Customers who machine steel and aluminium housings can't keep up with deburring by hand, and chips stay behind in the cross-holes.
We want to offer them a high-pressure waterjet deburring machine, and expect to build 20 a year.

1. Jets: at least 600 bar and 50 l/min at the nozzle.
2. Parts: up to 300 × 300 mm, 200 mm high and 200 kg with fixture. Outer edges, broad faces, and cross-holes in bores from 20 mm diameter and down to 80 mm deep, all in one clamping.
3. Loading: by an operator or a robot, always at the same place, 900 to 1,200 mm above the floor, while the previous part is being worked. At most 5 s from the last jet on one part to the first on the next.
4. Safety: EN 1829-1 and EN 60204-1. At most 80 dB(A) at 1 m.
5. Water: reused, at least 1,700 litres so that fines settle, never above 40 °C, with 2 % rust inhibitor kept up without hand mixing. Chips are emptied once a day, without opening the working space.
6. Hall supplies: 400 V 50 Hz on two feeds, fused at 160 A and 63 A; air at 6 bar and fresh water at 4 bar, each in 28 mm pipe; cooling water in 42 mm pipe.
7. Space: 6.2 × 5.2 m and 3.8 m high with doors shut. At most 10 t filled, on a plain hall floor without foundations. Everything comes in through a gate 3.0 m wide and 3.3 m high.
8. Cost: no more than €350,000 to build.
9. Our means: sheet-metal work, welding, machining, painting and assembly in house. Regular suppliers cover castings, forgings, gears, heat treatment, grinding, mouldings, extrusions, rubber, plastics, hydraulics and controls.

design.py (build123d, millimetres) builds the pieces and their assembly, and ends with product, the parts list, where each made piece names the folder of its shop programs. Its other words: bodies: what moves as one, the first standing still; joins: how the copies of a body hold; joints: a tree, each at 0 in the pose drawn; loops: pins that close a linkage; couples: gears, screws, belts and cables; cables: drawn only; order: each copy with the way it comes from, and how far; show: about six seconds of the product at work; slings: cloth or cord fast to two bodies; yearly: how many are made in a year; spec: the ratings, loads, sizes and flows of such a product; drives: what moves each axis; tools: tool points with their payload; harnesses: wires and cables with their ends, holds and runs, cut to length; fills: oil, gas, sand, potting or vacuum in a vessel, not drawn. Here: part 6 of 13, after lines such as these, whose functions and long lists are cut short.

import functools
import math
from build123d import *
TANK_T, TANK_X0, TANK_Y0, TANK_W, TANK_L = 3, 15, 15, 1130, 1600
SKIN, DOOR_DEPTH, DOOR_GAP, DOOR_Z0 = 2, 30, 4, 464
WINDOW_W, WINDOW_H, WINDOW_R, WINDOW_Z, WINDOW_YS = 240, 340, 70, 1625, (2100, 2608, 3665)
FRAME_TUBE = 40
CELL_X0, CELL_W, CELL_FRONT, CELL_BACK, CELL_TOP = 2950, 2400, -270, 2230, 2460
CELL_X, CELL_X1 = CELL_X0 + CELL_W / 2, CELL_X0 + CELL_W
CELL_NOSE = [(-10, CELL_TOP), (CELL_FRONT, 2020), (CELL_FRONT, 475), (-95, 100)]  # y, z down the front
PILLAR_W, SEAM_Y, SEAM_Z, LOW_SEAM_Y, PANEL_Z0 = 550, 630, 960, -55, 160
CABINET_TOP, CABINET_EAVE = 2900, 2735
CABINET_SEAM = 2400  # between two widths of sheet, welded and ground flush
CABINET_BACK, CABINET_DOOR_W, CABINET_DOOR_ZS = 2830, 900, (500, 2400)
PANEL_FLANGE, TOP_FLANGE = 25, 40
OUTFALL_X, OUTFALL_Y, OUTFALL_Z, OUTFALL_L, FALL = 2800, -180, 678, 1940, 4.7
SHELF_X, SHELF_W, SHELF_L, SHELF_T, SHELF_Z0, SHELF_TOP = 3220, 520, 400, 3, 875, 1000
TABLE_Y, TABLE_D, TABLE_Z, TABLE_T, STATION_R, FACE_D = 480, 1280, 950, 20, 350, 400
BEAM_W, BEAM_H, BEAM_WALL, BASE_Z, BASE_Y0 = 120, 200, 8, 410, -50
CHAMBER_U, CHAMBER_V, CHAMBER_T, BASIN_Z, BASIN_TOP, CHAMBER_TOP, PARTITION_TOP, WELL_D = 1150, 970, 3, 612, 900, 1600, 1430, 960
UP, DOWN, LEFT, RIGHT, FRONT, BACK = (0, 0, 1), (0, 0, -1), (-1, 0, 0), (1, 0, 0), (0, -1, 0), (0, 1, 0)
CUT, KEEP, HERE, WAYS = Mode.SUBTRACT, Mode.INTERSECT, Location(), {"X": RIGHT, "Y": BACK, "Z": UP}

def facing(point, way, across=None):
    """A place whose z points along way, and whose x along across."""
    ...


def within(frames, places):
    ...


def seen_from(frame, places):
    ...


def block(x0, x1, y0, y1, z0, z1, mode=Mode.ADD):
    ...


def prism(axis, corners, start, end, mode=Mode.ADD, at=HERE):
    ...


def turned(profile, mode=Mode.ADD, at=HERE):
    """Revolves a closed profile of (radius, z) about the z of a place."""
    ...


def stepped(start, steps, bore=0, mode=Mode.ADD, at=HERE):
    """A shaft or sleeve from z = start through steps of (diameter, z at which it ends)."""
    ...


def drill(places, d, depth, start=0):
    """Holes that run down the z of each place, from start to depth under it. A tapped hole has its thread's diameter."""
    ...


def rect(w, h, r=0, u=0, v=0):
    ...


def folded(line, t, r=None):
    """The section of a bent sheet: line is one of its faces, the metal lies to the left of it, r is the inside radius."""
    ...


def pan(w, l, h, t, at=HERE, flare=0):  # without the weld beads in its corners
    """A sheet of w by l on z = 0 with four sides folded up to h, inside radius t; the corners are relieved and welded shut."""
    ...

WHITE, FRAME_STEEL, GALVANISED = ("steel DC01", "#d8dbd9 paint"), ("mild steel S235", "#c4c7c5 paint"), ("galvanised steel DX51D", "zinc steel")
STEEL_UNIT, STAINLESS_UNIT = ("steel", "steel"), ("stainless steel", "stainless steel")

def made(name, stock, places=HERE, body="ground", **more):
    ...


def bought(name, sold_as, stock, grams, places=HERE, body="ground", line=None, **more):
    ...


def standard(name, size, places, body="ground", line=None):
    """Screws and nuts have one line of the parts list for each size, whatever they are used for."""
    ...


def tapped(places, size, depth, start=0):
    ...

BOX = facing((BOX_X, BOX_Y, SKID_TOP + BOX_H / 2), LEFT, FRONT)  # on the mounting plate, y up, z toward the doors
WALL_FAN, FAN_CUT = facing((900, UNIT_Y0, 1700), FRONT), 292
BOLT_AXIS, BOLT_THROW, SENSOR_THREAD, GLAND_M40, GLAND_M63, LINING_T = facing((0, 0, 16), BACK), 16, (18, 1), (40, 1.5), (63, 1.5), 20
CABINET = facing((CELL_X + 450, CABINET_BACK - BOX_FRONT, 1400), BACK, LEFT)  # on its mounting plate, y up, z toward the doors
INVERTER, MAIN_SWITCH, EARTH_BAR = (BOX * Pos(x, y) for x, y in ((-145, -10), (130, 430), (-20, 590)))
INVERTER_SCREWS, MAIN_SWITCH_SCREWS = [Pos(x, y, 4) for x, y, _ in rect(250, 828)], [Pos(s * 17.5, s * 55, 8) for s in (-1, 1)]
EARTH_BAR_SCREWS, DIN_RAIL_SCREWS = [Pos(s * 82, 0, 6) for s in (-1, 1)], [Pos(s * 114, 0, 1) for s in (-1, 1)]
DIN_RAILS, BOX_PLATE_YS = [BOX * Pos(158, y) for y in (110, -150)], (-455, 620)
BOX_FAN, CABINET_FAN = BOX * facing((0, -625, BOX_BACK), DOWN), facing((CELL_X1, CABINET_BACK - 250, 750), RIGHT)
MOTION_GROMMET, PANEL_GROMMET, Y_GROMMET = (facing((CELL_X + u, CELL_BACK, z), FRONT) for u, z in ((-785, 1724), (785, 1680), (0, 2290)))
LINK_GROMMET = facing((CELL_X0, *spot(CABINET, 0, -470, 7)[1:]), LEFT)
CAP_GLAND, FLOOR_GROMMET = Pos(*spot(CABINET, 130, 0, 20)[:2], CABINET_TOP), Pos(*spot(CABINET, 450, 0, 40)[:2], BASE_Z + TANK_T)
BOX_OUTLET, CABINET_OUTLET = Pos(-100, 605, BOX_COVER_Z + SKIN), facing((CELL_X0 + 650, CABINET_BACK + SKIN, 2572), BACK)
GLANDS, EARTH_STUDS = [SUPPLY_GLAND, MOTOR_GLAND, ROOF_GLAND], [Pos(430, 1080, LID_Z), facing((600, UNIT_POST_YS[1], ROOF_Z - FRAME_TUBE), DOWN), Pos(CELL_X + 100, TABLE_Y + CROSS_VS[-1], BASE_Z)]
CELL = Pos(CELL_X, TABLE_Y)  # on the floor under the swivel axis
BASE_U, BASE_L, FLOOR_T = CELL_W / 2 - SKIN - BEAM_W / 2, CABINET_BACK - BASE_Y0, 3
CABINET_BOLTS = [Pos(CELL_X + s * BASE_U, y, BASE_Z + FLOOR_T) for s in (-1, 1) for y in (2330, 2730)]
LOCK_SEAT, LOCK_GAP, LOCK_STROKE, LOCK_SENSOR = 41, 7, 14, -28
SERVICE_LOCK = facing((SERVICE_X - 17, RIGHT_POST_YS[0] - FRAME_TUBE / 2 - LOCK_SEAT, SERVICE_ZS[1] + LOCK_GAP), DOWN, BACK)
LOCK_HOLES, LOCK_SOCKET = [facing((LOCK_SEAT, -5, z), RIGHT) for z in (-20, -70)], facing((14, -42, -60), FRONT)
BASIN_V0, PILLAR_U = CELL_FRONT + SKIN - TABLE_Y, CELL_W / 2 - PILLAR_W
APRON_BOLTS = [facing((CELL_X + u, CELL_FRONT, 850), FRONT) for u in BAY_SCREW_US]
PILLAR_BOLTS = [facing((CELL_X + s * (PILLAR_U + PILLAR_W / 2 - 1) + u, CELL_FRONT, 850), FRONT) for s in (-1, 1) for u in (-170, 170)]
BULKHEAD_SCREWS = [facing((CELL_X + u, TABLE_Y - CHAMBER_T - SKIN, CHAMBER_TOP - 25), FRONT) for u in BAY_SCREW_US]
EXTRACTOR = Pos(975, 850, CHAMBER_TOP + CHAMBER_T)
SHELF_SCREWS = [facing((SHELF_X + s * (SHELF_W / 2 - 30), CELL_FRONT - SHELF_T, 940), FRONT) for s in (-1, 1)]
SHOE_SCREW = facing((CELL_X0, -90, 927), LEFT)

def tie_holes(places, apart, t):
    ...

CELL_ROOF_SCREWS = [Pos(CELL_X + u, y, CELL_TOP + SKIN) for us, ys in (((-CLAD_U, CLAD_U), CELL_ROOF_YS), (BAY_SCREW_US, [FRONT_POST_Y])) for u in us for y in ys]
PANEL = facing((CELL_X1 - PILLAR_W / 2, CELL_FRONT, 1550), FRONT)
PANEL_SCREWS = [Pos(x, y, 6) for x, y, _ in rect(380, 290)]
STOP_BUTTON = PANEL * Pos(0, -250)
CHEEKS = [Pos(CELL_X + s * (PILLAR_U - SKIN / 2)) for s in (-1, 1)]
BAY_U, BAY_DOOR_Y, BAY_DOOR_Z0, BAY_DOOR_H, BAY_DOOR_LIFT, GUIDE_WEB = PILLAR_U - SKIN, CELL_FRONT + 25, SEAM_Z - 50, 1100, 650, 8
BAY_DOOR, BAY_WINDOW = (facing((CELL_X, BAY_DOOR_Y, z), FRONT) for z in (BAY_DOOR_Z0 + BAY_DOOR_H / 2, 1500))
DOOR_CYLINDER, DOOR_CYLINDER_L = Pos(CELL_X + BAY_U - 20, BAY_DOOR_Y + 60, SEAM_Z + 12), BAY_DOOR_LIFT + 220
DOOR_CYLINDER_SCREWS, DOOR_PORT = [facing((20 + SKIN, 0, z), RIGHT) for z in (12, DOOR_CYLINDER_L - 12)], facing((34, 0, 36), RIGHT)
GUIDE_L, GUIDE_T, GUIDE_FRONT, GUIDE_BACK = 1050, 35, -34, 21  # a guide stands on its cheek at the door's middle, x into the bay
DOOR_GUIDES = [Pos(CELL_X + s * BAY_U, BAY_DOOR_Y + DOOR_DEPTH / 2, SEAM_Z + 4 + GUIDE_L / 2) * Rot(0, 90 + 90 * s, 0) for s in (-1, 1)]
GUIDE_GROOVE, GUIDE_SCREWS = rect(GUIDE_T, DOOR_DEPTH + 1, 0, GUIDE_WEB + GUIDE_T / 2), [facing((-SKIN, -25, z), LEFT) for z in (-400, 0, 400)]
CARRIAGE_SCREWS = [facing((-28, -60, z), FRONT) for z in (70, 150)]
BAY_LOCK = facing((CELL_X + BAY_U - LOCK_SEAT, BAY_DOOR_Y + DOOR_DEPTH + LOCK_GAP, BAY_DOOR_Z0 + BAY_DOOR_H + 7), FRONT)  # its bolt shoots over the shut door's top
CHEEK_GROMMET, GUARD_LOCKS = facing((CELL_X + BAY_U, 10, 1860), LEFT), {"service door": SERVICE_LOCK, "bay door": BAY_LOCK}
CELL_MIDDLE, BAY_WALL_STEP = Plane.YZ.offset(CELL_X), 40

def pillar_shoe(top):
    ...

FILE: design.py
def make_left_pillar_shoe():
    with BuildPart() as part:
        pillar_shoe(SEAM_Z - 2)
        drill([facing((CELL_X0, OUTFALL_Y, OUTFALL_Z), LEFT)], 117, SKIN)
        drill([SHOE_SCREW], 6.6, SKIN)
    return part.part


def pillar_front(x):
    prism("X", folded([(SEAM_Y, CELL_TOP), *CELL_NOSE], SKIN), x, x + PILLAR_W - SKIN)
    drill(PILLAR_BOLTS, 6.6, SKIN)


def make_left_pillar_front():
    with BuildPart() as part:
        pillar_front(CELL_X0 + SKIN)
        drill(SHELF_SCREWS, 6.6, SHELF_T + SKIN)
        drill([facing((CELL_X0 + u, CELL_FRONT, 1215), FRONT) for u in (25, 225)], 6.6, SKIN)
    return part.part


def make_right_pillar_front():
    with BuildPart() as part:
        pillar_front(CELL_X1 - PILLAR_W)
        prism("Z", rect(352, 262, 3), -SKIN, 0, CUT, PANEL)
        drill(within([PANEL], PANEL_SCREWS), 5, 8)
        drill([STOP_BUTTON], 22.5, SKIN)  # 22 hole
    return part.part


def make_pillar_cheek():
    back = TABLE_Y - CHAMBER_T
    with BuildPart() as part:
        prism("X", [(back, CELL_TOP), *CELL_NOSE[:2], (CELL_FRONT, SEAM_Z + 2), (back, SEAM_Z + 2)], -SKIN / 2, SKIN / 2)
        drill(seen_from(CHEEKS[1], [CHEEK_GROMMET]), 40, SKIN)
        drill(seen_from(CHEEKS[1], [DOOR_CYLINDER * DOOR_PORT]), 16, 20)
        drill(seen_from(CHEEKS[1], within([DOOR_CYLINDER], DOOR_CYLINDER_SCREWS)), 7.5, SKIN)
        drill(seen_from(CHEEKS[1], within(DOOR_GUIDES[1:], GUIDE_SCREWS)), 10, SKIN)
        drill(seen_from(CHEEKS[1], within([BAY_LOCK], LOCK_HOLES)), 6.6, 0, -SKIN)
    return part.part


def make_bay_door():
    half = BAY_U - GUIDE_WEB - 1
    with BuildPart() as part:
        pan(2 * half, BAY_DOOR_H, DOOR_DEPTH, SKIN, facing((0, 0, 0), DOWN))
        block(half - 52, half, -BAY_DOOR_H / 2, 8 - BAY_DOOR_H / 2, -DOOR_DEPTH, 0, CUT)  # passes the carriage as the door is lowered in
        prism("Z", rect(WINDOW_W - 24, WINDOW_H - 24, WINDOW_R - 12), -SKIN, 0, CUT, BAY_DOOR.inverse() * BAY_WINDOW)
        drill(seen_from(BAY_DOOR, within([DOOR_CYLINDER], CARRIAGE_SCREWS)), 6.6, SKIN)
    return part.part


def make_door_guide():
    """A grooved bar of acetal. It is screwed on after the pillar is coated; the cheek's wide holes let it grow."""
    with BuildPart() as part:
        block(0, GUIDE_T, GUIDE_FRONT, GUIDE_BACK, -GUIDE_L / 2, GUIDE_L / 2)
        prism("Z", GUIDE_GROOVE, -GUIDE_L / 2, GUIDE_L / 2, CUT)
        drill(GUIDE_SCREWS, 8, SKIN + GUIDE_T)
    return part.part


def make_door_cylinder():
    with BuildPart() as part:
        prism("Z", rect(40, 40, 4), 0, DOOR_CYLINDER_L)
        stepped(-14, [(13, 0)], at=DOOR_PORT)  # throttle
        stepped(49.95, [(25.1, DOOR_CYLINDER_L - 49.95)], mode=CUT)
        block(-20, 0, -3.05, 3.05, 49.95, DOOR_CYLINDER_L - 49.95, CUT)
        drill(DOOR_CYLINDER_SCREWS, 6, 15)
        drill([DOOR_PORT], 4, 36)
        drill([Pos(0, 0, 50)], 5, 17)
    return part.part


def make_door_carriage():
    with BuildPart() as part:
        stepped(50, [(25, 170)])
        block(-24, 0, -3, 3, 50, 170)
        block(-36, -20.2, SKIN - 60, 18, 50, 170)
        drill(CARRIAGE_SCREWS, 6, 15)
    return part.part


def make_guard_lock():
    """A spring shoots its bolt and a solenoid draws it; the boss beside the bolt reads the door's coded magnet."""
    with BuildPart() as part:
        prism("Z", rect(LOCK_SEAT + 14, 54, 3, LOCK_SEAT / 2 - 7, -15), -96, 0)
        stepped(0, [(12, 4)], at=Pos(-4, LOCK_SENSOR))
        stepped(-50.05 - LOCK_STROKE, [(16.1, -29.95), (10.1, 0)], mode=CUT)
        drill(LOCK_HOLES, 6, 18)
    return part.part


def make_guard_lock_bolt():
    with BuildPart() as part:
        turned([(0, -50), (8, -50), (8, -30), (5, -30), (5, LOCK_STROKE + 1), (4, LOCK_STROKE + 2), (0, LOCK_STROKE + 2)])
    return part.part


def make_front_apron():
    with BuildPart() as part:
        prism("X", folded([(CELL_FRONT + 18, SEAM_Z), (CELL_FRONT, SEAM_Z), *CELL_NOSE[2:]], SKIN), CELL_X - PILLAR_U + 4, CELL_X + PILLAR_U - 4)
        drill(APRON_BOLTS, 6.6, SKIN)
    return part.part


def make_bay_wall():
    """A pan that stands forward of the chamber, clear of the spindles; it is screwed to the chamber's front below and to the roof bar above."""
    y, half, top = TABLE_Y - CHAMBER_T - SKIN, PILLAR_U - 3, CELL_TOP
    face = y - BAY_WALL_STEP
    with BuildPart() as part:
        prism("X", folded([(SEAM_Y + FRAME_TUBE, top), (face, top), (face, CHAMBER_TOP + BAY_WALL_STEP), (y, CHAMBER_TOP), (y, CHAMBER_TOP - 45)], SKIN), CELL_X - half + 2 * SKIN, CELL_X + half - 2 * SKIN)
        prism("Z", folded([(CELL_X - half, face + 30), (CELL_X - half, face), (CELL_X + half, face), (CELL_X + half, face + 30)], SKIN), CHAMBER_TOP + BAY_WALL_STEP + 15, top - 15)
        drill(BULKHEAD_SCREWS, 6.6, SKIN)
        drill(CELL_ROOF_SCREWS, 9, 2 * SKIN)
    return part.part


def make_cell_roof():
    """It lies on the flanges of both side panels and of the bay wall; its long edges are folded up."""
    front, back, rim = SEAM_Y + 2, CELL_BACK - 2, CELL_TOP + PANEL_FLANGE
    with BuildPart() as part:
        prism("X", folded([(front, rim), (front, CELL_TOP), (back, CELL_TOP), (back, rim)], SKIN), CELL_X0 + 5, CELL_X1 - 5)
        for x in (CELL_X0, CELL_X1):
            prism("Z", rect(320, 6 * SKIN, 0, x, front), CELL_TOP, rim, CUT)
        drill(CELL_ROOF_SCREWS, 7.5, SKIN)
        drill([CELL * EXTRACTOR], 164, 0, -1000)
    return part.part


def make_shelf():
    place = Pos(SHELF_X, CELL_FRONT - SHELF_L / 2, SHELF_Z0)
    with BuildPart() as part:
        pan(SHELF_W, SHELF_L, SHELF_TOP - 6 - SHELF_Z0, SHELF_T, place)
        drill(SHELF_SCREWS, 6.6, SHELF_T)
        drill([Pos(*SHELF_DRAIN, SHELF_Z0 + SHELF_T)], 19, SHELF_T)
    return part.part


def make_shelf_top():
    with BuildPart() as part:
        prism("Z", rect(SHELF_W, SHELF_L, 4), -6, 0)
        prism("Z", rect(SHELF_W - 2 * SHELF_T - 2, SHELF_L - 2 * SHELF_T - 2, 6), -15, -6)
    return part.part


def make_operator_panel():
    with BuildPart() as part:
        prism("Z", rect(400, 310, 8), 0, 6)
        prism("Z", rect(350, 260, 3), -60, 0)
        prism("Z", rect(330, 230, 2), 5, 6, CUT)
        drill(PANEL_SCREWS, 5.5, 6)
    return part.part


def make_emergency_stop():
    with BuildPart() as part:
        turned([(0, -45), (11, -45), (11, 0), (15, 0), (15, 18), (20, 18), (20, 32, 6), (0, 32)])
    return part.part


CABINET_YM = (CELL_BACK + CABINET_BACK + SKIN) / 2
CABINET_CAP = facing((CELL_X, CABINET_YM, CABINET_TOP), DOWN)
SERVO_DRIVE, SERVO_DRIVE_W, SERVO_DRIVE_H, SERVO_DRIVE_D = CABINET * Pos(780, -200), 460, 380, 230
SERVO_DRIVE_SCREWS, MODULE_XS = [Pos(x, y, 4) for x, y in ((-210, 205), (210, 205), (0, -205))], range(-100, 201, 60)
CABINET_TIES = {"motion": (1030, 324, RIGHT), "y": (520, 520, UP), "floor high": (450, -60, DOWN), "floor low": (450, -440, DOWN), "field": (-110, 280, LEFT), "supply": (130, 770, DOWN),
                "link 0": (1040, -470, LEFT), "link 1": (650, -470, LEFT), **{f"earth {k}": (350, y, DOWN) for k, y in enumerate((420, 120, -180, -475))}}
CABINET_PLATE_XS, CABINET_PLATE_YS = (-170, 1070), (-500, 820)
# An earth strap joins each door's hinge flange to the floor
DOOR_EARTHS = [facing((CELL_X + s * (100 + CABINET_DOOR_W - DOOR_GAP / 2 - SKIN), CABINET_BACK - 19, CABINET_DOOR_ZS[0] + 230), (-s, 0, 0)) for s in (-1, 1)]
FLOOR_EARTHS, LUG = [Pos(CELL_X + s * (CABINET_DOOR_W + 30), CABINET_BACK - 160, BASE_Z + FLOOR_T) for s in (-1, 1)], Pos(0, 0, 1)


def cabinet_walls(low, high):
    prism("Z", folded([(CELL_X0, CABINET_BACK), (CELL_X0, CELL_BACK), (CELL_X1, CELL_BACK), (CELL_X1, CABINET_BACK)], SKIN), low, high)


def make_cabinet_shell():
    with BuildPart() as part:
        cabinet_walls(BASE_Z, CABINET_SEAM)
        drill([MOTION_GROMMET, PANEL_GROMMET, Y_GROMMET, LINK_GROMMET], 40, SKIN)
        prism("Z", rect(FAN_CUT, FAN_CUT), -SKIN, 0, CUT, CABINET_FAN)
    return part.part


def make_cabinet_head():
    with BuildPart() as part:
        cabinet_walls(CABINET_SEAM, CABINET_EAVE + 20)
    return part.part


def make_cabinet_plate():
    (low, high), back = CABINET_PLATE_YS, CELL_BACK + SKIN - CABINET.position.Y
    with BuildPart() as part:
        prism("X", folded([(high, back), (high, 0), (low, 0), (low, back)], TANK_T), *CABINET_PLATE_XS)
        drill(seen_from(CABINET, within([SERVO_DRIVE], SERVO_DRIVE_SCREWS)) + seen_from(BOX, within([EARTH_BAR], EARTH_BAR_SCREWS)), 6, 12)
        drill(seen_from(BOX, within([MAIN_SWITCH], MAIN_SWITCH_SCREWS) + within(DIN_RAILS, DIN_RAIL_SCREWS)), 5, 12)
        tie_holes([Pos(x, y) * Rot(0, 0, 90 * along[2]) for x, y, along in CABINET_TIES.values()], 16, TANK_T)
    return part.part


def make_servo_drive():
    """Infeed with the CNC, and six modules of two axes each, on one back plate; the motors' terminals are on top, mains and control below."""
    with BuildPart() as part:
        prism("Z", rect(SERVO_DRIVE_W, SERVO_DRIVE_H + 56), 0, 4)
        for x, width in ((50 - SERVO_DRIVE_W / 2, 98), *((x, 58) for x in MODULE_XS)):
            prism("Z", rect(width, SERVO_DRIVE_H, 0, x), 4, SERVO_DRIVE_D)
            prism("Z", rect(width - 20, 60, 3, x, 110), SERVO_DRIVE_D, SERVO_DRIVE_D + 4)
        drill(SERVO_DRIVE_SCREWS, 7, 4)
    return part.part


def make_cabinet_floor():
    with BuildPart() as part:
        prism("Z", rect(CELL_W - 2 * SKIN, CABINET_BACK - CELL_BACK - SKIN, 3, CELL_X, CABINET_YM), BASE_Z, BASE_Z + FLOOR_T)
        drill(CABINET_BOLTS, 9, FLOOR_T)
        drill([FLOOR_GROMMET], 40, FLOOR_T)
        drill(FLOOR_EARTHS, 6, FLOOR_T)
        drill(EARTH_STUDS[2:], 24, 0, -FLOOR_T)
    return part.part


def make_cabinet_back():
    with BuildPart() as part:
        block(CELL_X0, CELL_X1, CABINET_BACK, CABINET_BACK + SKIN, BASE_Z, CABINET_EAVE + 20)
        for s in (-1, 1):
            block(CELL_X + s * 98, CELL_X + s * (102 + CABINET_DOOR_W), CABINET_BACK, CABINET_BACK + SKIN, CABINET_DOOR_ZS[0] - 3, CABINET_DOOR_ZS[1] + 3, CUT)
        prism("Z", rect(FAN_CUT, FAN_CUT), -SKIN, 0, CUT, CABINET_OUTLET)
    return part.part


def make_cabinet_cap():
    with BuildPart() as part:
        pan(CELL_W + 2 * TANK_T, CABINET_BACK - CELL_BACK + SKIN + 2 * TANK_T, CABINET_TOP - CABINET_EAVE, TANK_T)
        drill(seen_from(CABINET_CAP, [CAP_GLAND]), GLAND_M40[0], TANK_T)
    return part.part


SHELF_DRAIN = (3045, -340)
for name in ("Left panel", "Right panel", "Left pillar side", "Right pillar side", "Left pillar shoe", "Valve cover", "Left pillar front", "Right pillar front",
             "Front apron", "Bay wall", "Cell roof", "Cabinet shell", "Cabinet head", "Cabinet floor", "Cabinet back"):
    made(name, WHITE)
made("Pillar cheek", WHITE, CHEEKS)
RODLESS_CYLINDER = "rodless pneumatic cylinder, bore 25, stroke 650, with driver and exhaust throttle"
made("Bay door", ("aluminium 5052-H32", WHITE[1]), BAY_DOOR, "bay door")
made("Door guide", ("acetal (POM)", "black plastic"), DOOR_GUIDES)
standard("Door guide screw", "ISO4762 M8x25", within(DOOR_GUIDES, GUIDE_SCREWS))
bought("Door cylinder", RODLESS_CYLINDER, ("aluminium", "aluminium"), 2100, DOOR_CYLINDER, threads=tapped(DOOR_CYLINDER_SCREWS, 6, 15, SKIN))
bought("Door carriage", RODLESS_CYLINDER, ("aluminium", "aluminium"), 550, DOOR_CYLINDER, "bay door", threads=tapped(CARRIAGE_SCREWS, 6, 15, SKIN))
standard("Door cylinder screw", "ISO7380 M6x12", within([DOOR_CYLINDER], DOOR_CYLINDER_SCREWS))
standard("Carriage screw", "ISO7380 M6x12", within([DOOR_CYLINDER], CARRIAGE_SCREWS), "bay door")
GUARD_LOCK = "solenoid guard lock 24 V 7 W, 1300 N, spring to lock, with coded door sensor, bolt monitor and escape release, plug M12"
bought("Guard lock", GUARD_LOCK, ("aluminium", "red paint"), 520, list(GUARD_LOCKS.values()), threads=tapped(LOCK_HOLES, 6, 18))
bought("Guard lock bolt", GUARD_LOCK, STAINLESS_UNIT, 60, list(GUARD_LOCKS.values()), [f"{door} lock" for door in GUARD_LOCKS])
standard("Service lock screw", "ISO4762 M6x55", within([SERVICE_LOCK], within(LOCK_HOLES, [Pos(0, 0, FRAME_TUBE)])))
standard("Bay lock screw", "ISO7380 M6x12", within([BAY_LOCK], within(LOCK_HOLES, [Pos(0, 0, SKIN)])))
